Hello,

We sell affordable kitchen furniture to people in flats and small houses, and we want to add a kitchen hutch: closed storage below, a counter with an open bay for a microwave oven, and a cupboard above that shows the crockery behind safety glass. Dark wood look, pale counter. We expect to sell 5,000 a year. Price matters a great deal.

It has to fit a space 900 mm wide and 2 m high, and stand out no more than 500 mm from the wall, handles included. Opened up, nothing may reach more than 400 mm in front of it. The counter should be 700 to 900 mm above the floor. The largest oven is 520 wide, 320 high and 340 mm deep, needs 75 mm of free air above and on both sides, and must stand wholly on the counter. Its plug, 50 mm across, needs a way out behind, and the lead runs down to a low socket. Plates of 260 mm should lie flat behind the glass.

The counter carries 25 kg and each storage level 12 kg, for years, without sagging more than 1/200 of the span. Storage heights should be adjustable. The room is steamy and the surfaces get wiped with a damp cloth.

Customers put it together at home, two people with hand tools and a drill. No carton may be longer than 1.2 m, the whole may weigh 70 kg at most, and no lift during assembly may exceed 25 kg. Empty and with everything open, it must stand by itself. In use it must not tip when somebody pulls forward on the upper part with 150 N at 1.6 m. Walls are brick or concrete, with skirting up to 15 mm thick. A broken pane must be replaceable at home.

We run a general furniture works with panel, solid wood, assembly and finishing departments, and have regular suppliers of hardware, glass, metalwork and plastics.

Regards,
Product buying

---

**What the brief decides**

Three demands pull against each other. The cabinet must be tall, yet travel in 1.2 m cartons. It must be light, yet resist a 150 N pull at 1.6 m. Its boards must span an oven and its air, 520 + 2 x 75 = 670 mm, without sagging. I size the counter for 300 N, each storage level for 150 N and the pull for 200 N, all a little above the brief.

**Two boxes, split at the counter**

One pair of full-height sides would be the stiffest frame. But a 700 mm counter, 395 mm for the oven and its air, and even a 300 mm cupboard make a side of about 1.4 m, too long for the carton. So a base carries the counter, and a separate hutch stands on it. The longest board is then the hutch side, at 982 mm. The hutch holds about 0.027 m³ of MDF, which at 750 kg/m³ is 20 kg, or 21 with its fittings, so two people can lift it.

The base is 785 wide and 400 deep under a 406 mm counter. A hutch of the same depth would only add room behind the plates and weight high up. At 315 mm it leaves 286 mm behind the shut doors. It is also narrower, 748 mm, so its sides stand 18.5 mm inboard of the base sides. The connector holes that enter the counter from above and below are therefore not in line, where only 6 mm of board would stay between them.

**The oven's bay and its lead**

The bay is 704 mm wide. Its lowest point overhead is the upper rear rail, 424 mm above the counter, which leaves 104 mm over the tallest oven. From the lower rear rail to the counter's front edge there are 375 mm for a 340 mm oven. A 65 mm hole in the back lies above the oven's top, where a hand can reach it. The rail hides its upper 3 mm. The cabinet stands 20 mm off the wall, which clears the skirting and lets the lead drop. Each hutch side has a 65 mm hole at the same height, 60 mm from its rear edge, because a plug can't pass behind the bay once the cabinet is at the wall.

**Boards that have to stay straight**

All panels are MDF under a dark rosewood coat; the counter is painted pale. Faced particleboard with banded edges is the usual rival, but the coved crown, rebated door frames and eased edges would cut through its facing. MDF takes the coat on every cut surface.

With a modulus of 2,500 MPa, 300 N at mid-span bends the 30 mm counter by 300 x 741³ / (48 x 2,500 x 913,500) = 1.1 mm. At 18 mm thick it would bend 5.2 mm, against 3.7 allowed. The 22 mm base shelf bends 1.0 mm under 150 N spread evenly, and the 25 mm cupboard shelf 0.8 mm.

The cupboard floor is only 16 mm thick and would bend 2.8 mm alone. Two dowels hang its front on a 76 mm high rail, and a rear rail lies 0.5 mm below it to catch it. The base's bottom has the plinth and a rail 0.5 mm below it in the same way.

The sides are 22 mm. The 20 mm hinge-plate screws bite 15 mm deep and would leave under 1 mm in a 16 mm board. At 18 mm the hutch sides would no longer stand over the base sides; at 22 mm they overlap by 3.5 mm.

**Joints for a screwdriver**

Screws through the sides would be cheaper, but their heads would show. I use 30 cam joints, each a bolt in one board, a 15 mm cam in the next and a beech dowel beside it for the shear. The pockets are 12.5 mm deep, which leaves 3.5 mm in a 16 mm board. The backs sit in grooves and are screwed to the rails to hold both boxes square.

**Doors in pairs**

A single door across the base would swing out over 700 mm. Two 366.5 mm leaves reach about 350 mm. They are inset, with 2 mm between them and 3 mm gaps round them, but 5 mm under the counter, on bought self-closing cup hinges that open to 95 degrees. Rubber bumpers on a small beech block stop each pair flush with the sides.

The upper doors are dowelled and glued frames. Each holds a 4 mm toughened pane in a rear rebate, under six screwed clips with foam pads, so a pane can be changed with a screwdriver. The handles are beech, screwed on at the standard 96 mm centres.

**Keeping it upright**

With the doors open I estimate the centre of mass at 159 mm behind the front glides, so 62 x 9.81 x 0.159 = 97 Nm holds the cabinet down. A pull of 60 N at 1.6 m tips it. Ballast would have to add 143 Nm: at least 38 kg even at the very back, which breaks the 70 kg limit. So it is tied to the wall.

Two bought steel angles are screwed to the top and to plugs in the masonry. At 200 N the pair takes (200 x 1.6 - 97) / 1.8 = 124 N. If one angle takes it all, the section through its wall slot sees 124 x 15.25 / 25.8 = 73 MPa, well inside mild steel's yield of about 235 MPa. The slot lets the angle be set for height.

**Making 5,000 a year**

Panels are nested on a CNC router, which bores, grooves and cuts them out, with most work on one face; edge holes go on a boring machine. Stopped rebates and notches keep the cutter's radius. The handles are routed from beech with the grain along the bow, and the stops are sawn from beech strip. Panes are bought cut to size and toughened. Hinges, cams, bolts, dowels, shelf pins, glides, clips, brackets and screws are bought in standard sizes, so spares are easy to find.

**Order of assembly**

1. The glazed doors are glued and glazed at the factory.
2. The base boards go between the two sides, the cams are locked and the glides nailed on. The back slides down its grooves and the counter closes the top.
3. The hutch is built the same way, with its backs in place before the second side. The top goes on with the crown already screwed to it.
4. The hutch is lifted onto the counter and locked.
5. The angles are fixed to the wall, the cabinet is pushed under them and they are screwed to its top.
6. Shelves and doors go in last.

**Check against the brief**

- Space: met. 785 wide, 1,805.5 high over the brackets, 453 from the wall to the handles, against 900, 2,000 and 500.
- Reach when open: met, about 350 mm of 400.
- Counter height: met, 805 mm within 700 to 900.
- Oven and air: met, with 92 mm at each side and 104 above.
- Plug and lead: met for a socket beside the cabinet, with 65 x 62 mm clear; the gap at the wall is too narrow for a plug in a socket behind it. That stays open: the buyer must say where the sockets are, or the gap must grow, with longer angles. Only 27 mm lies behind the bay's back, so there the plug must be fed through before the cabinet goes to the wall, and a new oven would mean freeing the cabinet from its angles. Freed, it can tip onto whoever moves it, so the instructions must send the plug through the 65 mm hole in either hutch side, which passes it with the angles left on; the lead then shows beside the cabinet. An oven whose lead was hidden behind all the same must be unplugged and its lead cut before it is changed.
- Plates: met, 286 mm clear on a 272 mm deep shelf.
- Adjustable storage: met, five shelf heights in the base and four in the cupboard.
- Sag: met when first loaded, not shown after years at full load. Suppose the boards creep to three times their first sag. Under the brief's 12 and 25 kg an 18 mm base shelf would then reach 4.2 mm, and a 25 mm counter 4.7 with the load at mid-span, against 3.7. At 30 mm the counter reaches 4.7 x (25 / 30)³ = 2.7 mm, and at 22 mm the base shelf 4.2 x (18 / 22)³ = 2.3 mm. The boards' own weight, 7 and 4 kg spread evenly, adds 2.7 x 7 / 25 x 5 / 8 = 0.5 mm and 2.3 x 4 / 12 = 0.8 mm, which makes 3.2 and 3.1 mm. But Eurocode 5 gives MDF up to four times in damp air, which makes 4.3 and 4.1. Before release the counter must grow to 35 mm and the base shelf to 25, or creep be shown to stay under 3.4 times. The counter would touch the lower doors across a 3 mm gap, so the gap there is 5 mm.
- Mass: met. 0.079 m³ of MDF is 59 kg, and glass and fittings bring it to 62.
- Lift and carton: met, 21 kg for the hutch, 16 for the base without its counter, and a 982 mm longest board. With the counter on, the base is about 24, too near 25 on an assumed density, so it must be slid, not lifted.
- Standing alone, empty and open: met, with the centre of mass 159 mm behind the front glides.
- Pull of 150 N: not shown yet. The angles bear it, but the hold of the plugs is to be tested in the customer's kind of wall.
- Skirting: met, 20 mm of room.
- Pane replaceable: met, with a screwdriver and new foam pads.
- Steam and wiping: to be tested. MDF swells wherever the coat is broken.
- Price: not costed. Quotes for the bought parts and times for our own work are needed first.

design.py (build123d, millimetres) builds the pieces and their assembly, and ends with product, the parts list, where each made piece names the folder of its shop programs. Its other words: bodies: what moves as one, the first standing still; joins: how the copies of a body hold; joints: a tree, each at 0 in the pose drawn; stops: copies that meet at the end of a range; order: each copy with the way it comes from, and how far; show: about six seconds of the product at work; stands: false if it is held, hung or bolted down; mounted: what a wall, door or bench holds; carries: the load of its use; yearly: how many are made in a year; spec: the ratings, loads, sizes and flows of such a product. Part 1 of 2:

FILE: design.py
"""Flat-pack kitchen hutch: a two-door base, a counter, a microwave bay and a glazed cupboard."""
import math
from collections import namedtuple

from build123d import *


# Overall. The back of the cabinet lies on y = 0; heights are from the floor.
HEIGHT, WIDTH, DEPTH = 1803, 785, 406
SIDE, BOARD = 22, 16
EASE = 1  # chamfer on the doors, and on the front and upper edges that show
PLAY = 0.5  # between two boards that are each located by their own dowels or screws
SET_BACK = 2  # of the plinth and the front rail, behind the front edges of the sides
GAP, COUNTER_GAP, MID_GAP = 3, 5, 2  # round the doors, under the counter as it sags, and between the two of a pair

# Base and counter
GLIDE_D, GLIDE_H, GLIDE_WEB = 16, 3, 1.6
GLIDE_FRONT, GLIDE_REAR = 14, 30  # well forward, against the weight of the open doors
BASE_D = 400
BASE_IN = WIDTH - 2 * SIDE
BOTTOM_Z = 75
PLINTH_H = BOTTOM_Z - GLIDE_H - PLAY
COUNTER_Z, COUNTER_T = 805, 30
BASE_TOP = COUNTER_Z - COUNTER_T
BASE_SHELF_Z, BASE_SHELF_T = 425, 22

# Hutch
HUTCH_W, HUTCH_D = 748, 315  # the depth takes a 280 mm dinner plate behind the shut doors
HUTCH_IN = HUTCH_W - 2 * SIDE
HUTCH_TOP = HEIGHT - BOARD
RAIL_H = 76
REAR_RAIL_T = 18  # keeps the rear rails' bolts 10 from the groove
FRONT_RAIL_Z = 1246
FLOOR_Z = FRONT_RAIL_Z + RAIL_H - BOARD  # the cupboard floor lies flush with the front rail
FLOOR_DOWEL_X = 128  # two dowels hang the floor's front edge on the front rail
REAR_RAIL_Z, LOWER_RAIL_Z = FLOOR_Z - PLAY - RAIL_H, COUNTER_Z + PLAY
SHELF_Z, SHELF_T = 1548, 25
CROWN_Z, CROWN_W, COVE_R, COVE_H = HUTCH_TOP - BOARD, 762, 5, 12
CROWN_NOSE, CROWN_IN, NOTCH_R = 12, 42, 7  # the strip stands before the sides, and reaches in between them
CROWN_SCREW_X, CROWN_SCREW_EDGE = (-300, -100, 100, 300), 15
NOTCH_W, NOTCH_D = (CROWN_W - HUTCH_IN) / 2 + NOTCH_R, CROWN_IN + PLAY
TOP_D = HUTCH_D + CROWN_NOSE + (WIDTH - CROWN_W) / 2
CABLE_D, CABLE_Z, CABLE_Y = 65, 1200, 60  # the sides' holes lie CABLE_Y from the rear edge

# Tip restraint: two steel angles tie the top to the wall
WALL_GAP = 20  # room for a skirting board and the oven's lead
BRACKET_L, BRACKET_H, BRACKET_W, BRACKET_T, BRACKET_X = 75, 30, 30, 2.5, 300
BRACKET_SCREW_Y, BRACKET_DROP, BRACKET_SLOT_L, BRACKET_SLOT_W = (-25, -45), 14, 13, 5.2
WALL_SCREW_D, WALL_SCREW_L, PLUG_D, PLUG_L, PLUG_BORE = 4.8, 50, 8, 40, 3.6

# Backs
BACK_T = 3
BAY_BACK_T = 6  # thicker, as the edges at the seam stand free
BACK_Y = 13  # every back's front face, from the rear edge
GROOVE_W, GROOVE_DEPTH, BACK_PLAY = 3.6, 6, 1
GROOVE_Y = GROOVE_W / 2 - BACK_Y
BAY_GROOVE_Y = GROOVE_Y + BAY_BACK_T - BACK_T
BAY_BACK_TOP = REAR_RAIL_Z + RAIL_H / 2
BACK_IN = GROOVE_DEPTH - BACK_PLAY
SEAM_Z, SEAM = 1090, 1
BACK_SCREW_X, BACK_SCREW_EDGE = (-270, -90, 90, 270), 19

# Doors
SLAB_W = (BASE_IN - MID_GAP) / 2 - GAP
SLAB_H = BASE_TOP - BOTTOM_Z - BOARD - GAP - COUNTER_GAP
SLAB_Z = BASE_TOP - COUNTER_GAP - SLAB_H / 2
GLAZED_W = (HUTCH_IN - MID_GAP) / 2 - GAP
GLAZED_H = CROWN_Z - FLOOR_Z - BOARD - 2 * GAP
GLAZED_Z = CROWN_Z - GAP - GLAZED_H / 2
STILE_W, DOOR_RAIL_W = 62, 56
LIGHT_W, LIGHT_H = GLAZED_W - 2 * STILE_W, GLAZED_H - 2 * DOOR_RAIL_W
REBATE, REBATE_DEPTH, REBATE_R, GLASS_T, GLASS_PLAY = 8, 6, 3, 4, 1
FRAME_DOWELS = (15, 37)  # from the door's top and bottom edges
CLIP_NOSE, CLIP_HEEL, CLIP_W, CLIP_T, CLIP_X, CLIP_SCREW = 17, 10, 14, 3, 80, 18
PAD_L, PAD_W, PAD_T = 6, 10, 3  # foam under each clip, squeezed by a third on the glass
HINGE_INSET = 100  # from the door's top and bottom
OPEN = 95
STOP_L, STOP_W, STOP_T, STOP_SCREW_X = 100, 24, 14, 25
BUMPER_D, BUMPER_H, BUMPER_X = 8, 2, 40

# Handle
HANDLE_L, HANDLE_W, HANDLE_X, HANDLE_DROP, HANDLE_ROUND = 110, 22, 32, 146, 8
HANDLE_H, HANDLE_BEND = 33, 22  # side view
ARCH_L, ARCH_H, ARCH_R, ARCH_ROUND = 82, 20, 9, 4  # finger room
HANDLE_CENTRES = 96  # the standard 96 mm pull's centres

# Drilling for the fittings, on the 32 mm system
PITCH = 32
CAM_EDGE, CAM_DEPTH, CAM_TURN = 24, 12.5, 100  # pocket for a 15 mm cam; the turn that draws it tight
CAM_REAR, CAM_FRONT, CAM_RAIL = 50, 70, 18  # from a panel's rear and front edges, and a rail's lower edge
BOLT_HOLE, BOLT_BORE, FACE_DEPTH, EDGE_DEPTH = 5, 8, 12, 20  # for 24 mm cam bolts and 8 x 30 dowels
DOWEL_TIGHT, DOWEL_PUSH, DOWEL_GLUED = 7.75, 8, 8.1  # tapped into a face on its flutes, pushed into an edge, glued in a door frame
PIN_INSET, PIN_DEPTH, SHELF_PLAY, SHELF_FRONT = 37, 10, 2, 12
BASE_PINS, UPPER_PINS = (-2, -1, 0, 1, 2), (-2, -1, 0, 1)  # pitches from the shelf's place; it lifts clear under the upper hinges
CUP_BORE, CUP_BORE_DEPTH = 35.3, 12.5  # a routed slip fit for the standard 35 mm hinge cup
SCREW_D, SCREW_CLEAR, PILOT, PILOT_DEPTH = 3.5, 3.8, 2.5, 13
SCREW_L, BACK_SCREW_L, PLATE_SCREW_L, STOP_SCREW_L = 15, 17, 20, 25
BACK_PILOT_DEPTH, PLATE_PILOT_DEPTH = 15, 16
HANDLE_SCREW_L, HANDLE_CLEAR, HANDLE_PILOT_DEPTH = 32, 4, 17
NAIL_D, NAIL_L, NAIL_HEAD, NAIL_RIM = 1.2, 15, 2.8, 0.54

# Bought fittings: cam, cam bolt, dowel, shelf pin and cup hinge, inner sizes
CAM_FITTING_D = 15  # cam diameter, and the hole in the board
CAM_FITTING_H = 12.0  # cam height
CAM_FITTING_AXIS = 8.0  # bolt's axis below the board's face
CAM_FITTING_HEAD = 6.8  # bolt head that the mouth takes
CAM_FITTING_NECK = 4.6  # slot for the bolt's neck
CAM_FITTING_TRACK = 5  # radius of the track that pulls the head
CAM_FITTING_OFF = 1.1  # track's centre from the cam's centre
CAM_FITTING_ARC = 200  # length of the neck's slot, from the mouth
CAM_FITTING_ROOF = 3  # metal between the face and the hollow under it
CAM_FITTING_SLOT = 7.5  # length of the driver's cross slot
CAM_BOLT_OUT = 22.4  # how far it stands out of the board
CAM_BOLT_HEAD = 6.8  # head diameter
CAM_BOLT_HEAD_H = 2.5  # head height
CAM_BOLT_NECK = 4  # neck diameter
CAM_BOLT_NECK_L = 4  # neck length
CAM_BOLT_SHANK = 6  # shank diameter
CAM_BOLT_COLLAR = 7.5  # collar diameter
CAM_BOLT_THREAD = 6.2  # thread diameter
CAM_BOLT_CORE = 4.3  # thread's core diameter
CAM_BOLT_PITCH = 2.2  # thread pitch
CAM_BOLT_T = 11  # thread length below the collar
WOOD_DOWEL_D = 8  # diameter
WOOD_DOWEL_L = 30  # length
WOOD_DOWEL_FLUTES = 16  # glue flutes round the dowel (0: plain)
WOOD_DOWEL_FLUTE_R = 0.4  # radius of a flute, which is also its depth
WOOD_DOWEL_CHAMFER = 1  # chamfer at both ends
SHELF_PIN_D, SHELF_PIN_IN = 5, 8  # pin diameter, and its length in the hole
SHELF_PIN_W, SHELF_PIN_LEG, SHELF_PIN_T = 12, 14, 1.5  # the angle that the shelf lies in
SHELF_PIN_UP = 7  # the pin's axis above the shelf's underside
CONCEALED_HINGE_CUP = 35  # cup diameter, bored in the door
CONCEALED_HINGE_DEPTH = 11.5  # cup depth
CONCEALED_HINGE_FLANGE = 62  # cup flange, overall along the door's edge
CONCEALED_HINGE_SY = 48  # cup screws, apart
CONCEALED_HINGE_SZ = 6  # cup screws, from the cup's middle, away from the door's edge
CONCEALED_HINGE_EDGE = 9  # cup's rim from the cabinet side's inner face, into the opening (minus: over the side's edge)
CONCEALED_HINGE_HX = 37  # plate's screws from the door's back face
CONCEALED_HINGE_HY = 32  # plate's screws, apart
CONCEALED_HINGE_HOLE = 4.2  # screw hole, for 3.5 mm chipboard screws
CONCEALED_HINGE_PX = 8.6  # pin's depth in the door
CONCEALED_HINGE_PZ = 11.8  # pin from the cabinet side's inner face
CONCEALED_HINGE_PIN = 14.8  # pin length
CONCEALED_HINGE_RISE = 3  # height of the mounting plate (0: the flat one)
CONCEALED_HINGE_RAIL_L, CONCEALED_HINGE_RAIL_W, CONCEALED_HINGE_RAIL_H = 38, 9, 5  # the plate's dovetail, on which the arm clips

X, Y, Z = Vector(1, 0, 0), Vector(0, 1, 0), Vector(0, 0, 1)
LEFT, RIGHT = HANDS = (-1, 1)
TURNED = Rot(0, 180, 0)
TURNS = (Rot(0, 0, 0), TURNED)
STANDING = (Align.CENTER, Align.CENTER, Align.MIN)


def seat(at, out, x_dir=None):
    """A place on a face, with z pointing out of it."""
    return Plane(at, x_dir=x_dir, z_dir=out).location


# A joint is a cam with its bolt, and a dowel beside it. The bolt leaves one board's face at `at`,
# and runs `along` into the next board's edge; the cam is turned from that board's `face`.
Joint = namedtuple("Joint", "at along face beside")


def stations(depth):
    return (-CAM_REAR, -Y), (CAM_FRONT - depth, Y)


def floor_joints(inside, depth, z):
    return [Joint(Vector(s * inside / 2, y, z + CAM_FITTING_AXIS), -s * X, -Z, way) for s in HANDS for y, way in stations(depth)]


def rail_joints(inside, front, z, face):
    return [Joint(Vector(s * inside / 2, CAM_FITTING_AXIS - front, z + CAM_RAIL), -s * X, face, Z) for s in HANDS]


def end_joints(inside, depth, z, along):
    return [Joint(Vector(s * (inside / 2 + CAM_FITTING_AXIS), y, z), along, -s * X, way) for s in HANDS for y, way in stations(depth)]


def cam_seat(j):
    return seat(j.at + j.along * CAM_EDGE + j.face * CAM_FITTING_AXIS, j.face, -j.along)


def dowel_seat(j):
    return seat(j.at + j.beside * PITCH, j.along)


def of_hand(joints, s):
    return [j for j in joints if s * j.at.X > 0]


PLINTH_Y, FRONT_RAIL_Y = (depth - SET_BACK - BOARD for depth in (BASE_D, HUTCH_D))
BOTTOM_JOINTS = floor_joints(BASE_IN, BASE_D, BOTTOM_Z)
PLINTH_JOINTS = rail_joints(BASE_IN, PLINTH_Y + BOARD, GLIDE_H, Y)
BASE_RAIL_JOINTS = rail_joints(BASE_IN, BACK_Y + REAR_RAIL_T, GLIDE_H, -Y)
COUNTER_JOINTS = end_joints(BASE_IN, BASE_D, BASE_TOP, -Z)
FOOT_JOINTS = end_joints(HUTCH_IN, HUTCH_D, COUNTER_Z, Z)
FLOOR_JOINTS = floor_joints(HUTCH_IN, FRONT_RAIL_Y, FLOOR_Z)
FRONT_RAIL_JOINTS = rail_joints(HUTCH_IN, FRONT_RAIL_Y + BOARD, FRONT_RAIL_Z, Y)
UPPER_RAIL_JOINTS = rail_joints(HUTCH_IN, BACK_Y + REAR_RAIL_T, REAR_RAIL_Z, -Y)
LOWER_RAIL_JOINTS = rail_joints(HUTCH_IN, BACK_Y + REAR_RAIL_T, LOWER_RAIL_Z, Y)  # its cams lie 2 below the rear face
TOP_JOINTS = end_joints(HUTCH_IN, HUTCH_D, HUTCH_TOP, -Z)
BASE_JOINTS = BOTTOM_JOINTS + PLINTH_JOINTS + BASE_RAIL_JOINTS
HUTCH_JOINTS = FLOOR_JOINTS + FRONT_RAIL_JOINTS + UPPER_RAIL_JOINTS + LOWER_RAIL_JOINTS
JOINTS = BASE_JOINTS + COUNTER_JOINTS + HUTCH_JOINTS + TOP_JOINTS + FOOT_JOINTS
FLOOR_DOWELS = [seat((s * FLOOR_DOWEL_X, -FRONT_RAIL_Y, FLOOR_Z + BOARD / 2), Y) for s in HANDS]

# The base and the glazed cupboard each have a pair of doors, a stop behind their top edges, and a shelf.
Cupboard = namedtuple("Cupboard", "inside depth ceiling door_z door_h top_gap handle_z shelf_z pins")
BASE = Cupboard(BASE_IN, BASE_D, BASE_TOP, SLAB_Z, SLAB_H, COUNTER_GAP, BASE_TOP - COUNTER_GAP - HANDLE_DROP, BASE_SHELF_Z, BASE_PINS)
UPPER = Cupboard(HUTCH_IN, HUTCH_D, HUTCH_TOP, GLAZED_Z, GLAZED_H, GAP, GLAZED_Z, SHELF_Z, UPPER_PINS)
CUPBOARDS = (BASE, UPPER)
DOORS = [(c, s) for c in CUPBOARDS for s in HANDS]
CUP_Z = CONCEALED_HINGE_EDGE + CONCEALED_HINGE_CUP / 2
CUP_SCREW_RISE = 1.2 + SCREW_D - CONCEALED_HINGE_HOLE / 2  # the head's cone seats in the hole of the cup's flange
PLATE_SCREW_RISE = 1.9 + CONCEALED_HINGE_RISE  # the head lies just inside the plate's countersink


def hinge_seats(c, s):
    return [seat((s * c.inside / 2, BOARD - c.depth, c.door_z + k * (c.door_h / 2 - HINGE_INSET)), -s * X, Y) for k in (-1, 1)]


def cup_screw_seats(c, s):
    return [h * seat((0, k * CONCEALED_HINGE_SY / 2, CUP_Z + CONCEALED_HINGE_SZ), X) for h in hinge_seats(c, s) for k in (-1, 1)]


def plate_screw_seats(c, s):
    return [h * Pos(CONCEALED_HINGE_HX, k * CONCEALED_HINGE_HY / 2) for h in hinge_seats(c, s) for k in (-1, 1)]


def handle_screw_seats(c, s):
    return [seat((s * HANDLE_X, BOARD - c.depth, c.handle_z + k * HANDLE_CENTRES / 2), Y) for k in (-1, 1)]


def shelf_depth(c):
    return c.depth - BOARD - SHELF_FRONT - BACK_Y - SHELF_PLAY


def pin_seats(c, s):
    rows = (PIN_INSET, shelf_depth(c) - PIN_INSET)
    return [seat((s * c.inside / 2, -BACK_Y - SHELF_PLAY - y, c.shelf_z + SHELF_PIN_UP), -s * X, -s * Y) for y in rows]


def stop_at(c):
    return Pos(0, BOARD - c.depth + BUMPER_H + STOP_W, c.door_z + c.door_h / 2 + c.top_gap - STOP_T)


def stop_screw_seats(c):
    return [stop_at(c) * seat((s * STOP_SCREW_X, -STOP_W / 2, STOP_T), -Z) for s in HANDS]


def back_screw_seats(z):
    return [seat((x, -BACK_Y, z), Y) for x in BACK_SCREW_X]


def glide_seats(s):
    return [seat((s * (WIDTH - SIDE) / 2, y, GLIDE_H), -Z) for y in (-GLIDE_REAR, GLIDE_FRONT - BASE_D)]


BASE_BACK_SCREWS = back_screw_seats(BOTTOM_Z - BACK_SCREW_EDGE)
LOWER_BACK_SCREWS = back_screw_seats(LOWER_RAIL_Z + RAIL_H - BACK_SCREW_EDGE)
UPPER_BACK_SCREWS = back_screw_seats(REAR_RAIL_Z + BACK_SCREW_EDGE)
CUPBOARD_BACK_SCREWS = back_screw_seats(REAR_RAIL_Z + RAIL_H - BACK_SCREW_EDGE)
BACKS = [(BASE_BACK_SCREWS, BACK_T), (LOWER_BACK_SCREWS, BAY_BACK_T), (UPPER_BACK_SCREWS, BAY_BACK_T), (CUPBOARD_BACK_SCREWS, BACK_T)]
CROWN_SCREWS = [seat((x, CROWN_IN - HUTCH_D - CROWN_SCREW_EDGE, HUTCH_TOP), -Z) for x in CROWN_SCREW_X]
BRACKET_SCREWS = [Pos(s * BRACKET_X, y, HEIGHT) for s in HANDS for y in BRACKET_SCREW_Y]
WALL_SCREWS = [seat((s * BRACKET_X, WALL_GAP, HEIGHT - BRACKET_DROP), -Y) for s in HANDS]

# Where each board's origin stands: the middle of its lower rear edge, a side's inner corner, or the middle of a door's back.
BASE_SIDE_AT = {s: Pos(s * BASE_IN / 2, 0, GLIDE_H) for s in HANDS}
HUTCH_SIDE_AT = {s: Pos(s * HUTCH_IN / 2, 0, COUNTER_Z) for s in HANDS}
BOTTOM_AT = Pos(0, -BACK_Y, BOTTOM_Z)
PLINTH_AT = Pos(0, -PLINTH_Y, GLIDE_H)
BASE_RAIL_AT = Pos(0, -BACK_Y, GLIDE_H)
COUNTER_AT = Pos(0, 0, BASE_TOP)
FLOOR_AT = Pos(0, -BACK_Y, FLOOR_Z)
FRONT_RAIL_AT = Pos(0, -FRONT_RAIL_Y, FRONT_RAIL_Z)
UPPER_RAIL_AT = Pos(0, -BACK_Y, REAR_RAIL_Z)
LOWER_RAIL_AT = Pos(0, -BACK_Y, LOWER_RAIL_Z)
TOP_AT = Pos(0, 0, HUTCH_TOP)
CROWN_AT = Pos(0, CROWN_IN - HUTCH_D, CROWN_Z)
BASE_BACK_AT = Pos(0, BACK_T - BACK_Y, BOTTOM_Z - 2 * BACK_SCREW_EDGE)
LOWER_BACK_AT = Pos(0, BAY_BACK_T - BACK_Y, LOWER_RAIL_Z + RAIL_H / 2)  # leaves the rail's cams in reach
UPPER_BACK_AT = Pos(0, BAY_BACK_T - BACK_Y, SEAM_Z + SEAM)
CUPBOARD_BACK_AT = Pos(0, BACK_T - BACK_Y, BAY_BACK_TOP + SEAM)
SLAB_AT = {s: Pos(s * (MID_GAP + SLAB_W) / 2, BOARD - BASE_D, SLAB_Z) for s in HANDS}
# The left glazed door is the right one turned upside down.
GLAZED_AT = {s: Pos(s * (MID_GAP + GLAZED_W) / 2, BOARD - HUTCH_D, GLAZED_Z) * Rot(0, 90 - 90 * s, 0) for s in HANDS}
STILE_AT = Pos((GLAZED_W - STILE_W) / 2, 0, 0)
DOOR_RAIL_AT = Pos(0, 0, (GLAZED_H - DOOR_RAIL_W) / 2)
STILE_DOWELS = [seat((LIGHT_W / 2, -BOARD / 2, k * (GLAZED_H / 2 - z)), X) for k in (-1, 1) for z in FRAME_DOWELS]
CLIP_SEATS = [seat((k * CLIP_X, 0, LIGHT_H / 2 + CLIP_SCREW), Y, -Z) for k in (-1, 0, 1)]


def board(width, depth, height):
    Box(width, depth, height, align=(Align.CENTER, Align.MAX, Align.MIN))


def door_board(width, height):
    Box(width, BOARD, height, align=(Align.CENTER, Align.MAX, Align.CENTER))
    chamfer(edges().filter_by(Axis.Y, reverse=True), EASE)


def drill(seats, diameter, depth):
    with Locations(*seats):
        Hole(diameter / 2, depth)


def screw_holes(seats, depth):
    with Locations(*seats):
        CounterSinkHole(SCREW_CLEAR / 2, SCREW_D, depth, counter_sink_angle=90)


def cam_holes(joints):
    drill([cam_seat(j) for j in joints], CAM_FITTING_D, CAM_DEPTH)
    drill([seat(j.at, j.along) for j in joints], BOLT_BORE, CAM_EDGE)
    drill([dowel_seat(j) for j in joints], DOWEL_PUSH, EDGE_DEPTH)


def bolt_holes(joints):
    drill([seat(j.at, j.along) for j in joints], BOLT_HOLE, FACE_DEPTH)
    drill([dowel_seat(j) for j in joints], DOWEL_TIGHT, FACE_DEPTH)


def cup_holes(c, s):
    drill([h * seat((0, 0, CUP_Z), X) for h in hinge_seats(c, s)], CUP_BORE, CUP_BORE_DEPTH)
    drill(cup_screw_seats(c, s), PILOT, PILOT_DEPTH)


def back_groove(inside):
    """The stopped groove in an underside that takes a back's top edge."""
    with BuildSketch(mode=Mode.PRIVATE) as slot:
        with Locations((0, GROOVE_Y)):
            SlotCenterToCenter(inside + 2 * GROOVE_DEPTH, GROOVE_W)
    extrude(slot.sketch, GROOVE_DEPTH, mode=Mode.SUBTRACT)

def side(c, s, at, bolted, cammed):
    height = c.ceiling - at.position.Z
    with BuildPart() as panel:
        with Locations((s * SIDE / 2, 0, 0)):
            board(SIDE, c.depth, height)
        chamfer(edges().filter_by(Axis.Z).group_by(Axis.Y)[0], EASE)
        with Locations((0, -BACK_Y, 0)):  # groove for the back
            Box(2 * GROOVE_DEPTH, GROOVE_W, height, align=(Align.CENTER, Align.MIN, Align.MIN), mode=Mode.SUBTRACT)
        if c is UPPER:
            with BuildSketch(Plane.YZ), Locations((BAY_GROOVE_Y, 0)):  # widened for the bay's backs
                SlotCenterToCenter(2 * (BAY_BACK_TOP + BACK_PLAY - COUNTER_Z), GROOVE_W, rotation=90)
            extrude(amount=GROOVE_DEPTH, both=True, mode=Mode.SUBTRACT)
        with Locations(at.inverse()):
            bolt_holes(of_hand(bolted, s))
            cam_holes(of_hand(cammed, s))
            drill(plate_screw_seats(c, s), PILOT, PLATE_PILOT_DEPTH)
            drill([Pos(0, 0, k * PITCH) * p for p in pin_seats(c, s) for k in c.pins], SHELF_PIN_D, PIN_DEPTH)
            if c is UPPER:  # passes the oven's plug while the cabinet stays tied to the wall
                drill([seat((s * c.inside / 2, -CABLE_Y, CABLE_Z), -s * X)], CABLE_D, SIDE)
    return panel.part


def make_base_side_left():
    return side(BASE, LEFT, BASE_SIDE_AT[LEFT], BASE_JOINTS, COUNTER_JOINTS)


def make_base_side_right():
    return side(BASE, RIGHT, BASE_SIDE_AT[RIGHT], BASE_JOINTS, COUNTER_JOINTS)


def make_hutch_side_left():
    return side(UPPER, LEFT, HUTCH_SIDE_AT[LEFT], HUTCH_JOINTS, FOOT_JOINTS + TOP_JOINTS)

def make_hutch_side_right():
    return side(UPPER, RIGHT, HUTCH_SIDE_AT[RIGHT], HUTCH_JOINTS, FOOT_JOINTS + TOP_JOINTS)


def cross_board(width, depth, height, at, joints, *holes, eased=False):
    """A floor or rail between two sides; further holes are given as seats, diameter and depth."""
    with BuildPart() as panel:
        board(width, depth, height)
        if eased:
            chamfer(edges().filter_by(Axis.X).group_by(Axis.Y)[0], EASE)
        with Locations(at.inverse()):
            cam_holes(joints)
            if holes:
                drill(*holes)
    return panel.part


def make_bottom():
    return cross_board(BASE_IN, BASE_D - BACK_Y, BOARD, BOTTOM_AT, BOTTOM_JOINTS, eased=True)


def make_plinth():
    return cross_board(BASE_IN, BOARD, PLINTH_H, PLINTH_AT, PLINTH_JOINTS)


def make_base_rear_rail():
    return cross_board(BASE_IN, REAR_RAIL_T, PLINTH_H, BASE_RAIL_AT, BASE_RAIL_JOINTS, BASE_BACK_SCREWS, PILOT, BACK_PILOT_DEPTH)


def make_cupboard_floor():
    return cross_board(HUTCH_IN, FRONT_RAIL_Y - BACK_Y - PLAY, BOARD, FLOOR_AT, FLOOR_JOINTS, FLOOR_DOWELS, DOWEL_PUSH, EDGE_DEPTH)


def make_front_rail():
    return cross_board(HUTCH_IN, BOARD, RAIL_H, FRONT_RAIL_AT, FRONT_RAIL_JOINTS, FLOOR_DOWELS, DOWEL_TIGHT, FACE_DEPTH, eased=True)


def make_upper_rear_rail():
    return cross_board(HUTCH_IN, REAR_RAIL_T, RAIL_H, UPPER_RAIL_AT, UPPER_RAIL_JOINTS, UPPER_BACK_SCREWS + CUPBOARD_BACK_SCREWS, PILOT, BACK_PILOT_DEPTH)


def make_lower_rear_rail():
    return cross_board(HUTCH_IN, REAR_RAIL_T, RAIL_H, LOWER_RAIL_AT, LOWER_RAIL_JOINTS, LOWER_BACK_SCREWS, PILOT, BACK_PILOT_DEPTH)


def make_counter():
    with BuildPart() as counter:
        board(WIDTH, DEPTH, COUNTER_T)
        chamfer(edges().group_by(Axis.Z)[-1], EASE)
        back_groove(BASE_IN)
        with Locations(COUNTER_AT.inverse()):
            bolt_holes(COUNTER_JOINTS + FOOT_JOINTS)
            drill(stop_screw_seats(BASE), PILOT, PILOT_DEPTH)
    return counter.part


def make_crown():
    depth = CROWN_IN + CROWN_NOSE
    with BuildPart() as crown:
        board(CROWN_W, depth, BOARD)
        with BuildSketch(), GridLocations(CROWN_W, 0, 2, 1):  # notched round the sides
            RectangleRounded(2 * NOTCH_W, 2 * NOTCH_D, NOTCH_R)
        extrude(amount=BOARD, mode=Mode.SUBTRACT)
        for middle, way in ((Vector(0, -depth), X), (Vector(-CROWN_W / 2, 0), Y), (Vector(CROWN_W / 2, 0), Y)):
            with BuildSketch(Plane(middle, x_dir=Z, z_dir=way)):  # cove along the front and both ends
                SlotOverall(2 * COVE_H, 2 * COVE_R)
            extrude(amount=CROWN_W, both=True, mode=Mode.SUBTRACT)
        with Locations(CROWN_AT.inverse()):
            screw_holes([p * Pos(0, 0, BOARD) for p in CROWN_SCREWS], BOARD)
            drill(stop_screw_seats(UPPER), PILOT, PILOT_DEPTH)
    return crown.part


def make_top():
    with BuildPart() as top:
        board(WIDTH, TOP_D, BOARD)
        chamfer(edges().group_by(Axis.Z)[-1], EASE)
        back_groove(HUTCH_IN)
        with Locations(TOP_AT.inverse()):
            bolt_holes(TOP_JOINTS)
            drill(CROWN_SCREWS + BRACKET_SCREWS, PILOT, PILOT_DEPTH)
    return top.part


def back(inside, thickness, at, top, screws, cable=False):
    with BuildPart() as panel:
        board(inside + 2 * BACK_IN, thickness, top - at.position.Z)
        with Locations(at.inverse()):
            screw_holes([p * Pos(0, 0, thickness) for p in screws], thickness)
            if cable:
                drill([seat((0, -BACK_Y, CABLE_Z), Y)], CABLE_D, thickness)
    return panel.part


def make_base_back():
    return back(BASE_IN, BACK_T, BASE_BACK_AT, BASE_TOP + BACK_IN, BASE_BACK_SCREWS)


def make_lower_bay_back():
    return back(HUTCH_IN, BAY_BACK_T, LOWER_BACK_AT, SEAM_Z, LOWER_BACK_SCREWS)


def make_upper_bay_back():
    return back(HUTCH_IN, BAY_BACK_T, UPPER_BACK_AT, BAY_BACK_TOP, UPPER_BACK_SCREWS, cable=True)


def make_cupboard_back():
    return back(HUTCH_IN, BACK_T, CUPBOARD_BACK_AT, HUTCH_TOP + BACK_IN, CUPBOARD_BACK_SCREWS)


def shelf(c, thickness):
    with BuildPart() as panel:
        board(c.inside - 2 * SHELF_PLAY, shelf_depth(c), thickness)
        chamfer(edges().group_by(Axis.Z)[-1], EASE)
    return panel.part


def make_base_shelf():
    return shelf(BASE, BASE_SHELF_T)


def make_cupboard_shelf():
    return shelf(UPPER, SHELF_T)


def slab_door(s):
    with BuildPart() as door:
        door_board(SLAB_W, SLAB_H)
        with Locations(SLAB_AT[s].inverse()):
            cup_holes(BASE, s)
            drill(handle_screw_seats(BASE, s), HANDLE_CLEAR, BOARD)
    return door.part


def make_slab_door_left():
    return slab_door(LEFT)


def make_slab_door_right():
    return slab_door(RIGHT)


def glass_rebate():
    with BuildSketch(Plane.XZ, mode=Mode.PRIVATE) as outline:
        RectangleRounded(LIGHT_W + 2 * REBATE, LIGHT_H + 2 * REBATE, REBATE_R)
    return extrude(outline.sketch, REBATE_DEPTH, mode=Mode.PRIVATE)


def stile(hinged):
    with BuildPart() as piece:
        door_board(STILE_W, GLAZED_H)
        with Locations(STILE_AT.inverse()):
            add(glass_rebate(), mode=Mode.SUBTRACT)
            drill(STILE_DOWELS, DOWEL_GLUED, WOOD_DOWEL_L / 2 + 1)
            if hinged:
                with Locations(GLAZED_AT[RIGHT].inverse()):
                    cup_holes(UPPER, RIGHT)
            else:
                with Locations((GLAZED_AT[RIGHT] * TURNED).inverse()):
                    drill(handle_screw_seats(UPPER, RIGHT), HANDLE_CLEAR, BOARD)
    return piece.part


def make_hinge_stile():
    return stile(hinged=True)


def make_handle_stile():
    return stile(hinged=False)


def make_door_rail():
    with BuildPart() as rail:
        door_board(LIGHT_W, DOOR_RAIL_W)
        with Locations(DOOR_RAIL_AT.inverse()):
            add(glass_rebate(), mode=Mode.SUBTRACT)
            drill([t * p for t in TURNS for p in STILE_DOWELS], DOWEL_GLUED, WOOD_DOWEL_L / 2 + 1)
            drill(CLIP_SEATS, PILOT, PILOT_DEPTH)
    return rail.part


def make_door_stop():
    with BuildPart() as stop:
        board(STOP_L, STOP_W, STOP_T)
        screw_holes([seat((s * STOP_SCREW_X, -STOP_W / 2, 0), -Z) for s in HANDS], STOP_T)
    return stop.part


def make_handle():
    with BuildPart() as handle:
        with BuildSketch(Plane.XZ):
            Rectangle(HANDLE_L, HANDLE_H, align=(Align.CENTER, Align.MIN))
            fillet(vertices().group_by(Axis.Y)[-1], HANDLE_BEND)
        extrude(amount=HANDLE_W / 2, both=True)
        fillet(edges().filter_by(Plane.XZ).filter_by(lambda e: e.center().Z > 1 and abs(e.center().Y) > 1), HANDLE_ROUND)
        with BuildSketch(Plane.XZ):  # finger room, rounded where the fingers pull
            RectangleRounded(ARCH_L, 2 * ARCH_H, ARCH_R)
        extrude(amount=HANDLE_W, both=True, mode=Mode.SUBTRACT)
        fillet(edges(Select.LAST).filter_by(lambda e: e.center().Z > 1 and abs(e.center().Y) > 1), ARCH_ROUND)
        drill([seat((s * HANDLE_CENTRES / 2, 0, 0), -Z) for s in HANDS], PILOT, HANDLE_PILOT_DEPTH)
    return handle.part


def make_wall_bracket():
    with BuildPart() as bracket:
        with BuildSketch(Plane.YZ):
            with Locations((0, BRACKET_T)):
                Rectangle(BRACKET_L, BRACKET_H, align=Align.MAX)
            with Locations((-BRACKET_T, 0)):
                Rectangle(BRACKET_L, BRACKET_H, align=Align.MAX, mode=Mode.SUBTRACT)
            fillet(vertices().sort_by_distance((-BRACKET_T, 0))[0], BRACKET_T)
            fillet(vertices().sort_by_distance((0, BRACKET_T))[0], 2 * BRACKET_T)
        extrude(amount=BRACKET_W / 2, both=True)
        screw_holes([Pos(0, y - WALL_GAP, BRACKET_T) for y in BRACKET_SCREW_Y], BRACKET_T)
        with BuildSketch(Plane.XZ), Locations((0, -BRACKET_DROP)):  # slot, for setting its height on the wall
            SlotOverall(BRACKET_SLOT_L, BRACKET_SLOT_W, rotation=90)
        extrude(amount=BRACKET_T, mode=Mode.SUBTRACT)
    return bracket.part


def make_wall_plug():
    with BuildPart() as plug:
        Cylinder(PLUG_D / 2, PLUG_L, align=(Align.CENTER, Align.CENTER, Align.MAX))
        Hole(PLUG_BORE / 2)
    return plug.part


def make_pane():
    lap = 2 * (REBATE - GLASS_PLAY)
    with BuildPart() as pane:
        with BuildSketch(Plane.XZ):
            RectangleRounded(LIGHT_W + lap, LIGHT_H + lap, REBATE_R - GLASS_PLAY)
        extrude(amount=GLASS_T)
    return pane.part


def make_glass_clip():
    with BuildPart() as clip:
        with BuildSketch():
            with Locations(((CLIP_NOSE - CLIP_HEEL) / 2, 0)):
                RectangleRounded(CLIP_NOSE + CLIP_HEEL, CLIP_W, (CLIP_W - PAD_W) / 2)
        extrude(amount=CLIP_T)
        screw_holes([Pos(0, 0, CLIP_T)], CLIP_T)
    return clip.part


def make_glass_pad():
    with BuildPart() as pad:
        Box(PAD_L, PAD_W, PAD_T, align=(Align.MAX, Align.CENTER, Align.MAX))
    return pad.part


def make_glide():
    with BuildPart() as glide:
        Cylinder(GLIDE_D / 2, GLIDE_H, align=STANDING)
        fillet(edges().group_by(Axis.Z)[-1], EASE)
        with Locations((0, 0, GLIDE_H)):
            CounterBoreHole(NAIL_D / 2, NAIL_HEAD / 2 + 0.2, GLIDE_H - GLIDE_WEB)
    return glide.part


def make_nail():
    r = NAIL_D / 2
    return turned((0, NAIL_RIM), (0, NAIL_RIM - NAIL_L), (r, NAIL_RIM - NAIL_L + 3 * r), (r, 0), (NAIL_HEAD / 2, 0), (NAIL_HEAD / 2, NAIL_RIM))


def make_bumper():
    with BuildPart() as bumper:
        Cone(0.42 * BUMPER_D, BUMPER_D / 2, BUMPER_H, align=(Align.CENTER, Align.CENTER, Align.MAX))
    return bumper.part


def turned(*outline):
    with BuildPart() as piece:
        with BuildSketch(Plane.XZ):
            Polygon(*outline, align=None)
        revolve(axis=Axis.Z)
    return piece.part


def make_wood_screw(length):
    r = SCREW_D / 2
    return turned((0, 0), (0, -length), (0.15, -length), (r, 2.4 * r - length), (r, -r), (2 * r, 0))


def make_pan_screw(d, length):
    r, head, high = d / 2, 0.95 * d, 0.83 * d
    return turned((0, high), (0, -length), (0.4, -length), (r, 1.6 * r - length), (r, 0), (head, 0), (head, 0.57 * high), (0.65 * head, high))


def make_cam_fitting_cam():
    with BuildPart() as cam:
        Cylinder(CAM_FITTING_D / 2, CAM_FITTING_H, align=(Align.CENTER, Align.CENTER, Align.MAX))
        with Locations((CAM_FITTING_OFF, 0, -CAM_FITTING_H)):  # off-centre track: its wall thickens as the cam turns, and draws the head in
            Cylinder(CAM_FITTING_TRACK, CAM_FITTING_H - CAM_FITTING_ROOF, align=(Align.CENTER, Align.CENTER, Align.MIN), mode=Mode.SUBTRACT)
        with BuildSketch(Plane.XZ):
            with Locations((CAM_FITTING_D * 0.45, -CAM_FITTING_AXIS)):
                Rectangle(CAM_FITTING_D * 0.5, CAM_FITTING_NECK)
        revolve(axis=Axis.Z, revolution_arc=CAM_FITTING_ARC, mode=Mode.SUBTRACT)  # slot for the bolt's neck
        with Locations(Location((0, 0, -CAM_FITTING_AXIS), (0, 90, 0))):  # mouth for the bolt's head, open below
            Cylinder(CAM_FITTING_HEAD / 2 + 0.3, CAM_FITTING_D, align=(Align.CENTER, Align.CENTER, Align.MIN), mode=Mode.SUBTRACT)
        with Locations((CAM_FITTING_D / 2, 0, -CAM_FITTING_AXIS)):
            Box(CAM_FITTING_D, CAM_FITTING_HEAD + 0.6, CAM_FITTING_H, align=(Align.CENTER, Align.CENTER, Align.MAX), mode=Mode.SUBTRACT)
        Box(CAM_FITTING_SLOT, 1.3, 4.4, mode=Mode.SUBTRACT)  # cross slot for the driver, 2.2 deep
        Box(1.3, CAM_FITTING_SLOT, 4.4, mode=Mode.SUBTRACT)
        with BuildSketch():  # arrow that shows where the mouth is
            with Locations((CAM_FITTING_D / 2 - 1.6, 0)):
                RegularPolygon(1.2, 3)
        extrude(amount=-0.4, mode=Mode.SUBTRACT)
    return cam.part

def make_cam_bolt_bolt():
    under = CAM_BOLT_OUT - CAM_BOLT_HEAD_H  # the face that the cam pulls on
    outline = [(0, -CAM_BOLT_T), (CAM_BOLT_CORE / 2, -CAM_BOLT_T), (CAM_BOLT_THREAD / 2, 1 - CAM_BOLT_T), (CAM_BOLT_THREAD / 2, 0)]
    outline += [(CAM_BOLT_COLLAR / 2, 0), (CAM_BOLT_COLLAR / 2, 1.5), (CAM_BOLT_SHANK / 2, 1.5), (CAM_BOLT_SHANK / 2, under - CAM_BOLT_NECK_L - 1), (CAM_BOLT_NECK / 2, under - CAM_BOLT_NECK_L)]
    outline += [(CAM_BOLT_NECK / 2, under), (CAM_BOLT_HEAD / 2, under + 0.5), (CAM_BOLT_HEAD / 2, CAM_BOLT_OUT - 0.8), (CAM_BOLT_HEAD / 2 - 0.8, CAM_BOLT_OUT), (0, CAM_BOLT_OUT)]
    with BuildPart() as bolt:
        with BuildSketch(Plane.XZ):
            with BuildLine():
                Polyline(*outline, close=True)
            make_face()
        revolve(axis=Axis.Z)
        with Locations((0, 0, CAM_BOLT_OUT)):  # cross recess
            Box(4, 1, 3.6, mode=Mode.SUBTRACT)
            Box(1, 4, 3.6, mode=Mode.SUBTRACT)
    return bolt.part


def make_wood_dowel_dowel():
    with BuildPart() as dowel:
        with BuildSketch():
            Circle(WOOD_DOWEL_D / 2)
            for k in range(WOOD_DOWEL_FLUTES):
                a = 2 * math.pi * (k + 0.5) / WOOD_DOWEL_FLUTES
                with Locations((WOOD_DOWEL_D / 2 * math.cos(a), WOOD_DOWEL_D / 2 * math.sin(a))):
                    Circle(WOOD_DOWEL_FLUTE_R, mode=Mode.SUBTRACT)
        extrude(amount=WOOD_DOWEL_L / 2, both=True)
        with BuildPart(mode=Mode.INTERSECT):  # a wider rod whose chamfers trim the ends
            Cylinder(WOOD_DOWEL_D / 2 + 1, WOOD_DOWEL_L)
            chamfer(edges().filter_by(GeomType.CIRCLE), WOOD_DOWEL_CHAMFER + 1)
    return dowel.part


def make_shelf_pin():
    with BuildPart() as pin:
        with Locations((0, -SHELF_PIN_UP - SHELF_PIN_T, 0)):  # the shelf's end traps the upright leg against the side
            Box(SHELF_PIN_W, SHELF_PIN_LEG, SHELF_PIN_T, align=(Align.CENTER, Align.MIN, Align.MIN))
            Box(SHELF_PIN_W, SHELF_PIN_T, SHELF_PIN_LEG, align=(Align.CENTER, Align.MIN, Align.MIN))
        Cylinder(SHELF_PIN_D / 2, SHELF_PIN_IN, align=(Align.CENTER, Align.CENTER, Align.MAX))
    return pin.part

def hinge_rail():
    with BuildSketch(Plane.YZ.offset(CONCEALED_HINGE_HX - CONCEALED_HINGE_RAIL_L / 2), mode=Mode.PRIVATE) as dovetail:
        with Locations((0, 2 + CONCEALED_HINGE_RISE + CONCEALED_HINGE_RAIL_H / 2)):
            Trapezoid(CONCEALED_HINGE_RAIL_W, CONCEALED_HINGE_RAIL_H, 75, rotation=180)
    return dovetail.sketch


def make_concealed_hinge_plate():
    with BuildPart() as plate:
        with BuildSketch(Plane.XY):
            with Locations((CONCEALED_HINGE_HX, 0)):
                SlotOverall(CONCEALED_HINGE_HY + 14, 14, rotation=90)
                Rectangle(CONCEALED_HINGE_RAIL_L, 16)
        extrude(amount=2 + CONCEALED_HINGE_RISE)
        with Locations((CONCEALED_HINGE_HX, CONCEALED_HINGE_HY / 2, 2 + CONCEALED_HINGE_RISE), (CONCEALED_HINGE_HX, -CONCEALED_HINGE_HY / 2, 2 + CONCEALED_HINGE_RISE)):
            CounterSinkHole(CONCEALED_HINGE_HOLE / 2, 3.6, counter_sink_angle=90)
        extrude(hinge_rail(), CONCEALED_HINGE_RAIL_L)
    return plate.part


def make_concealed_hinge_arm():
    z = CONCEALED_HINGE_PZ + 10.1  # the cup's flange meets this neck at 95 degrees
    with BuildPart() as arm:
        with Locations((CONCEALED_HINGE_HX - 3, 0, 7 + CONCEALED_HINGE_RISE)):
            Box(46, 13, 10)
        fillet(arm.edges().filter_by(Axis.X).group_by(Axis.Z)[-1], 1.5)
        extrude(hinge_rail(), 2 * CONCEALED_HINGE_RAIL_L, mode=Mode.SUBTRACT)
        with Locations((CONCEALED_HINGE_HX - 17, 0, 12 + CONCEALED_HINGE_RISE), (CONCEALED_HINGE_HX + 8, 0, 12 + CONCEALED_HINGE_RISE)):  # screws for side and depth
            Cylinder(3.2, 1.6)
            Box(5, 1, 1.6, mode=Mode.SUBTRACT)
        with BuildSketch(Plane.XZ):  # neck, cranked down to the arm
            Polygon((-CONCEALED_HINGE_PX - 2.1, z), (3, z), (CONCEALED_HINGE_HX - 25, 5 + CONCEALED_HINGE_RISE), (CONCEALED_HINGE_HX - 25, 12 + CONCEALED_HINGE_RISE), (5, z + 5), (-CONCEALED_HINGE_PX - 2.1, z + 5), align=None)
            with Locations((-CONCEALED_HINGE_PX - 1.35, CONCEALED_HINGE_PZ + 6)):
                Rectangle(1.5, 12)
            with Locations((-CONCEALED_HINGE_PX, CONCEALED_HINGE_PZ)):
                Circle(1.5)
        extrude(amount=3.8, both=True)
        with Locations(Location((-CONCEALED_HINGE_PX, 0, CONCEALED_HINGE_PZ), (90, 0, 0))):
            Cylinder(1.03, 10, mode=Mode.SUBTRACT)
    return arm.part


def make_concealed_hinge_cup():
    middle = CONCEALED_HINGE_EDGE + CONCEALED_HINGE_CUP / 2
    with BuildPart() as cup:
        with BuildSketch(Plane.YZ):  # flange, on the door's back face
            with Locations((0, middle)):
                Circle(CONCEALED_HINGE_CUP / 2 + 1.2)
            with Locations((0, middle + CONCEALED_HINGE_SZ)):
                SlotOverall(CONCEALED_HINGE_FLANGE, 13)
            with Locations((-CONCEALED_HINGE_SY / 2, middle + CONCEALED_HINGE_SZ), (CONCEALED_HINGE_SY / 2, middle + CONCEALED_HINGE_SZ)):
                Circle(CONCEALED_HINGE_HOLE / 2, mode=Mode.SUBTRACT)
        extrude(amount=1.2)
        with Locations(Location((-CONCEALED_HINGE_DEPTH / 2, 0, middle), (0, 90, 0))):
            Cylinder(CONCEALED_HINGE_CUP / 2, CONCEALED_HINGE_DEPTH)
        with Locations(Location((1.2, 0, middle), (0, -90, 0))):
            Cylinder(CONCEALED_HINGE_CUP / 2 - 0.6, CONCEALED_HINGE_DEPTH + 0.7, align=(Align.CENTER, Align.CENTER, Align.MIN), mode=Mode.SUBTRACT)
        with Locations(Location((-CONCEALED_HINGE_PX, 0, CONCEALED_HINGE_PZ), (90, 0, 0))):
            Cylinder(1, CONCEALED_HINGE_PIN)
    return cup.part


if __name__ == "__main__":
    cam, bolt, dowel, pin = make_cam_fitting_cam(), make_cam_bolt_bolt(), make_wood_dowel_dowel(), make_shelf_pin()
    plate, arm, cup = make_concealed_hinge_plate(), make_concealed_hinge_arm(), make_concealed_hinge_cup()
    handle, handle_screw = make_handle(), make_pan_screw(SCREW_D, HANDLE_SCREW_L)
    bracket, plug, wall_screw = make_wall_bracket(), make_wall_plug(), make_pan_screw(WALL_SCREW_D, WALL_SCREW_L)
    screw, back_screw, plate_screw, stop_screw = (make_wood_screw(length) for length in (SCREW_L, BACK_SCREW_L, PLATE_SCREW_L, STOP_SCREW_L))
    hinge_stile, handle_stile, door_rail, pane = make_hinge_stile(), make_handle_stile(), make_door_rail(), make_pane()
    clip, pad, glide, nail, stop, bumper = make_glass_clip(), make_glass_pad(), make_glide(), make_nail(), make_door_stop(), make_bumper()
    clips = [GLAZED_AT[s] * t * p for s in HANDS for t in TURNS for p in CLIP_SEATS]
    assembly = Compound(children=[
        BASE_SIDE_AT[LEFT] * make_base_side_left(),  # Base side left-1
        BASE_SIDE_AT[RIGHT] * make_base_side_right(),  # Base side right-1
        BOTTOM_AT * make_bottom(),  # Bottom-1
        PLINTH_AT * make_plinth(),  # Plinth-1
        BASE_RAIL_AT * make_base_rear_rail(),  # Base rear rail-1
        BASE_BACK_AT * make_base_back(),  # Base back-1
        COUNTER_AT * make_counter(),  # Counter-1
        Pos(0, -BACK_Y - SHELF_PLAY, BASE_SHELF_Z) * make_base_shelf(),  # Base shelf-1
        HUTCH_SIDE_AT[LEFT] * make_hutch_side_left(),  # Hutch side left-1
        HUTCH_SIDE_AT[RIGHT] * make_hutch_side_right(),  # Hutch side right-1
        FLOOR_AT * make_cupboard_floor(),  # Cupboard floor-1
        FRONT_RAIL_AT * make_front_rail(),  # Front rail-1
        UPPER_RAIL_AT * make_upper_rear_rail(),  # Upper rear rail-1
        LOWER_RAIL_AT * make_lower_rear_rail(),  # Lower rear rail-1
        LOWER_BACK_AT * make_lower_bay_back(),  # Lower bay back-1
        UPPER_BACK_AT * make_upper_bay_back(),  # Upper bay back-1
        CUPBOARD_BACK_AT * make_cupboard_back(),  # Cupboard back-1
        CROWN_AT * make_crown(),  # Crown-1
        TOP_AT * make_top(),  # Top-1
        *[p * Pos(0, 0, BOARD) * stop_screw for p in CROWN_SCREWS],  # Crown screw
        Pos(0, -BACK_Y - SHELF_PLAY, SHELF_Z) * make_cupboard_shelf(),  # Cupboard shelf-1
        SLAB_AT[LEFT] * make_slab_door_left(),  # Slab door left-1
        SLAB_AT[RIGHT] * make_slab_door_right(),  # Slab door right-1
        *[GLAZED_AT[s] * STILE_AT * hinge_stile for s in HANDS],  # Hinge stile
        *[GLAZED_AT[s] * TURNED * STILE_AT * handle_stile for s in HANDS],  # Handle stile
        *[GLAZED_AT[s] * t * DOOR_RAIL_AT * door_rail for s in HANDS for t in TURNS],  # Door rail
        *[GLAZED_AT[s] * t * p * dowel for s in HANDS for t in TURNS for p in STILE_DOWELS],  # Frame dowel
        *[GLAZED_AT[s] * Pos(0, GLASS_T - REBATE_DEPTH, 0) * pane for s in HANDS],  # Pane
        *[p * Pos(CLIP_NOSE, 0, 0) * pad for p in clips],  # Glass pad
        *[p * clip for p in clips],  # Glass clip
        *[p * Pos(0, 0, CLIP_T) * screw for p in clips],  # Clip screw
        *[seat((s * HANDLE_X, -c.depth, c.handle_z), -Y, Z) * handle for c, s in DOORS],  # Handle
        *[p * handle_screw for c, s in DOORS for p in handle_screw_seats(c, s)],  # Handle screw
        *[p * plate for c, s in DOORS for p in hinge_seats(c, s)],  # Hinge plate
        *[p * arm for c, s in DOORS for p in hinge_seats(c, s)],  # Hinge arm
        *[p * cup for c, s in DOORS for p in hinge_seats(c, s)],  # Hinge cup
        *[p * Pos(0, 0, CUP_SCREW_RISE) * screw for c, s in DOORS for p in cup_screw_seats(c, s)],  # Cup screw
        *[p * Pos(0, 0, PLATE_SCREW_RISE) * plate_screw for c, s in DOORS for p in plate_screw_seats(c, s)],  # Plate screw
        *[stop_at(c) * stop for c in CUPBOARDS],  # Door stop
        *[p * Pos(0, 0, STOP_T) * stop_screw for c in CUPBOARDS for p in stop_screw_seats(c)],  # Stop screw
        *[stop_at(c) * seat((s * BUMPER_X, -STOP_W, (STOP_T - c.top_gap) / 2), Y) * bumper for c in CUPBOARDS for s in HANDS],  # Bumper
        *[p * pin for c, s in DOORS for p in pin_seats(c, s)],  # Shelf pin
        *[seat(j.at, j.along) * bolt for j in JOINTS],  # Cam bolt
        *[cam_seat(j) * Rot(0, 0, -CAM_TURN) * cam for j in JOINTS],  # Cam
        *[dowel_seat(j) * Pos(0, 0, (EDGE_DEPTH - FACE_DEPTH) / 2) * dowel for j in JOINTS],  # Dowel
        *[p * Pos(0, 0, (EDGE_DEPTH - FACE_DEPTH) / 2) * dowel for p in FLOOR_DOWELS],  # Floor dowel
        *[p * Pos(0, 0, thickness) * back_screw for seats, thickness in BACKS for p in seats],  # Back screw
        *[p * glide for s in HANDS for p in glide_seats(s)],  # Glide
        *[p * Pos(0, 0, GLIDE_WEB) * nail for s in HANDS for p in glide_seats(s)],  # Glide nail
        *[Pos(s * BRACKET_X, WALL_GAP, HEIGHT) * bracket for s in HANDS],  # Wall bracket
        *[p * Pos(0, 0, BRACKET_T) * screw for p in BRACKET_SCREWS],  # Bracket screw
        *[p * Pos(0, 0, BRACKET_T) * wall_screw for p in WALL_SCREWS],  # Wall screw
        *[p * plug for p in WALL_SCREWS],  # Wall plug
    ])


def copies(name, count=1, batch=0):
    """The names of one batch of a piece's copies."""
    return [f"{name}-{batch * count + k + 1}" for k in range(count)]


def fittings(name, joints):
    return [f"{name}-{JOINTS.index(j) + 1}" for j in joints]


def put(names, way, travel=40):
    return {"put": names, "from": list(way), "travel": travel}


def lock(joints):
    """Each cam drops over its bolt's head and is turned tight."""
    return [put(fittings("Cam", [j]), j.face, 20) | {"turn": {"at": list(cam_seat(j).position), "axis": list(j.face), "angle": CAM_TURN}} for j in joints]


def pegs(joints):
    return put(fittings("Cam bolt", joints) + fittings("Dowel", joints), joints[0].along)


def side_steps(name, c, s, joints):
    """A side, lying flat, takes its bolts, dowels and hinge plates."""
    k = DOORS.index((c, s))
    return [{"put": [name]}, pegs(of_hand(joints, s)), put(copies("Hinge plate", 2, k), -s * X), put(copies("Plate screw", 4, k), -s * X)]


def carcass_steps(name, c, joints, boards):
    """The boards go on the left side, and the right side closes them in."""
    return [*side_steps(f"{name} side left-1", c, LEFT, joints), *[put([b], X) for b in boards], *lock(of_hand(joints, LEFT)),
            {"group": f"{name} right", "steps": side_steps(f"{name} side right-1", c, RIGHT, joints)},
            put([f"@{name} right"], X), *lock(of_hand(joints, RIGHT))]


def stop_steps(k):
    return [put(copies("Door stop", 1, k), -Z), put(copies("Stop screw", 2, k), -Z), put(copies("Bumper", 2, k), -Y, 10)]


def frame_steps(k):
    """Glazed door k: the rails are dowelled between the stiles, then the pane is clipped in."""
    out = HANDS[k] * X
    return [{"put": copies("Hinge stile", 1, k)}, put(copies("Frame dowel", 4, 2 * k), -out), put(copies("Door rail", 2, k), -out),
            put(copies("Frame dowel", 4, 2 * k + 1), -out), put(copies("Handle stile", 1, k), -out),
            put(copies("Pane", 1, k), Y), *[put(copies(name, 6, k), Y) for name in ("Glass pad", "Glass clip", "Clip screw")]]


def door_steps(k):
    steps = DOOR_PANELS[k] + [put(copies("Handle", 1, k), -Y), put(copies("Handle screw", 2, k), Y)]
    steps += [put(copies("Hinge cup", 1, h) + copies("Hinge arm", 1, h), Y) for h in (2 * k, 2 * k + 1)]
    return steps + [put(copies("Cup screw", 4, k), Y)]


def anchor_steps(k):
    steps = [{"put": copies("Wall plug", 1, k)}, put(copies("Wall bracket", 1, k), -Y), put(copies("Wall screw", 1, k), -Y, 60)]
    return [{"group": f"anchor {k + 1}", "steps": steps}, put([f"@anchor {k + 1}"], Y, BRACKET_L)]


def fit_out(c, shelf_name):
    """Once the cabinet stands anchored, the shelf is laid in and the doors are clipped on their plates."""
    pair = [(DOORS.index((c, s)), s) for s in HANDS]
    steps = [put(copies("Shelf pin", 2, k), -s * X, 20) for k, s in pair]
    steps += [{"put": [shelf_name], "path": [[0, 0, 10], [0, -c.depth, 0]]}]
    for k, _ in pair:
        steps += [{"group": DOOR_NAMES[k], "steps": door_steps(k)}, put([f"@{DOOR_NAMES[k]}"], -Y, 100)]
    return steps


def hinge_joint(k):
    c, s = DOORS[k]
    at = (hinge_seats(c, s)[0] * Pos(-CONCEALED_HINGE_PX, 0, CONCEALED_HINGE_PZ)).position
    return {"name": DOOR_NAMES[k], "type": "hinge", "on": "carcass", "moves": DOOR_NAMES[k], "at": list(at), "axis": [0, 0, s],
            "range": [0, OPEN], "holds_by": copies("Hinge arm", 1, 2 * k) + copies("Hinge cup", 1, 2 * k)}


def made(name, material="MDF", finish="rosewood"):
    return {name: {"folder": name.lower().replace(" ", "_"), "material": material, "finish": finish}}


DOOR_NAMES = ["lower left door", "lower right door", "upper left door", "upper right door"]
DOOR_PANELS = [[{"put": ["Slab door left-1"]}], [{"put": ["Slab door right-1"]}], frame_steps(0), frame_steps(1)]
DOOR_LEAVES = ["Slab door left-1", "Slab door right-1", "Handle stile-1", "Handle stile-2"]
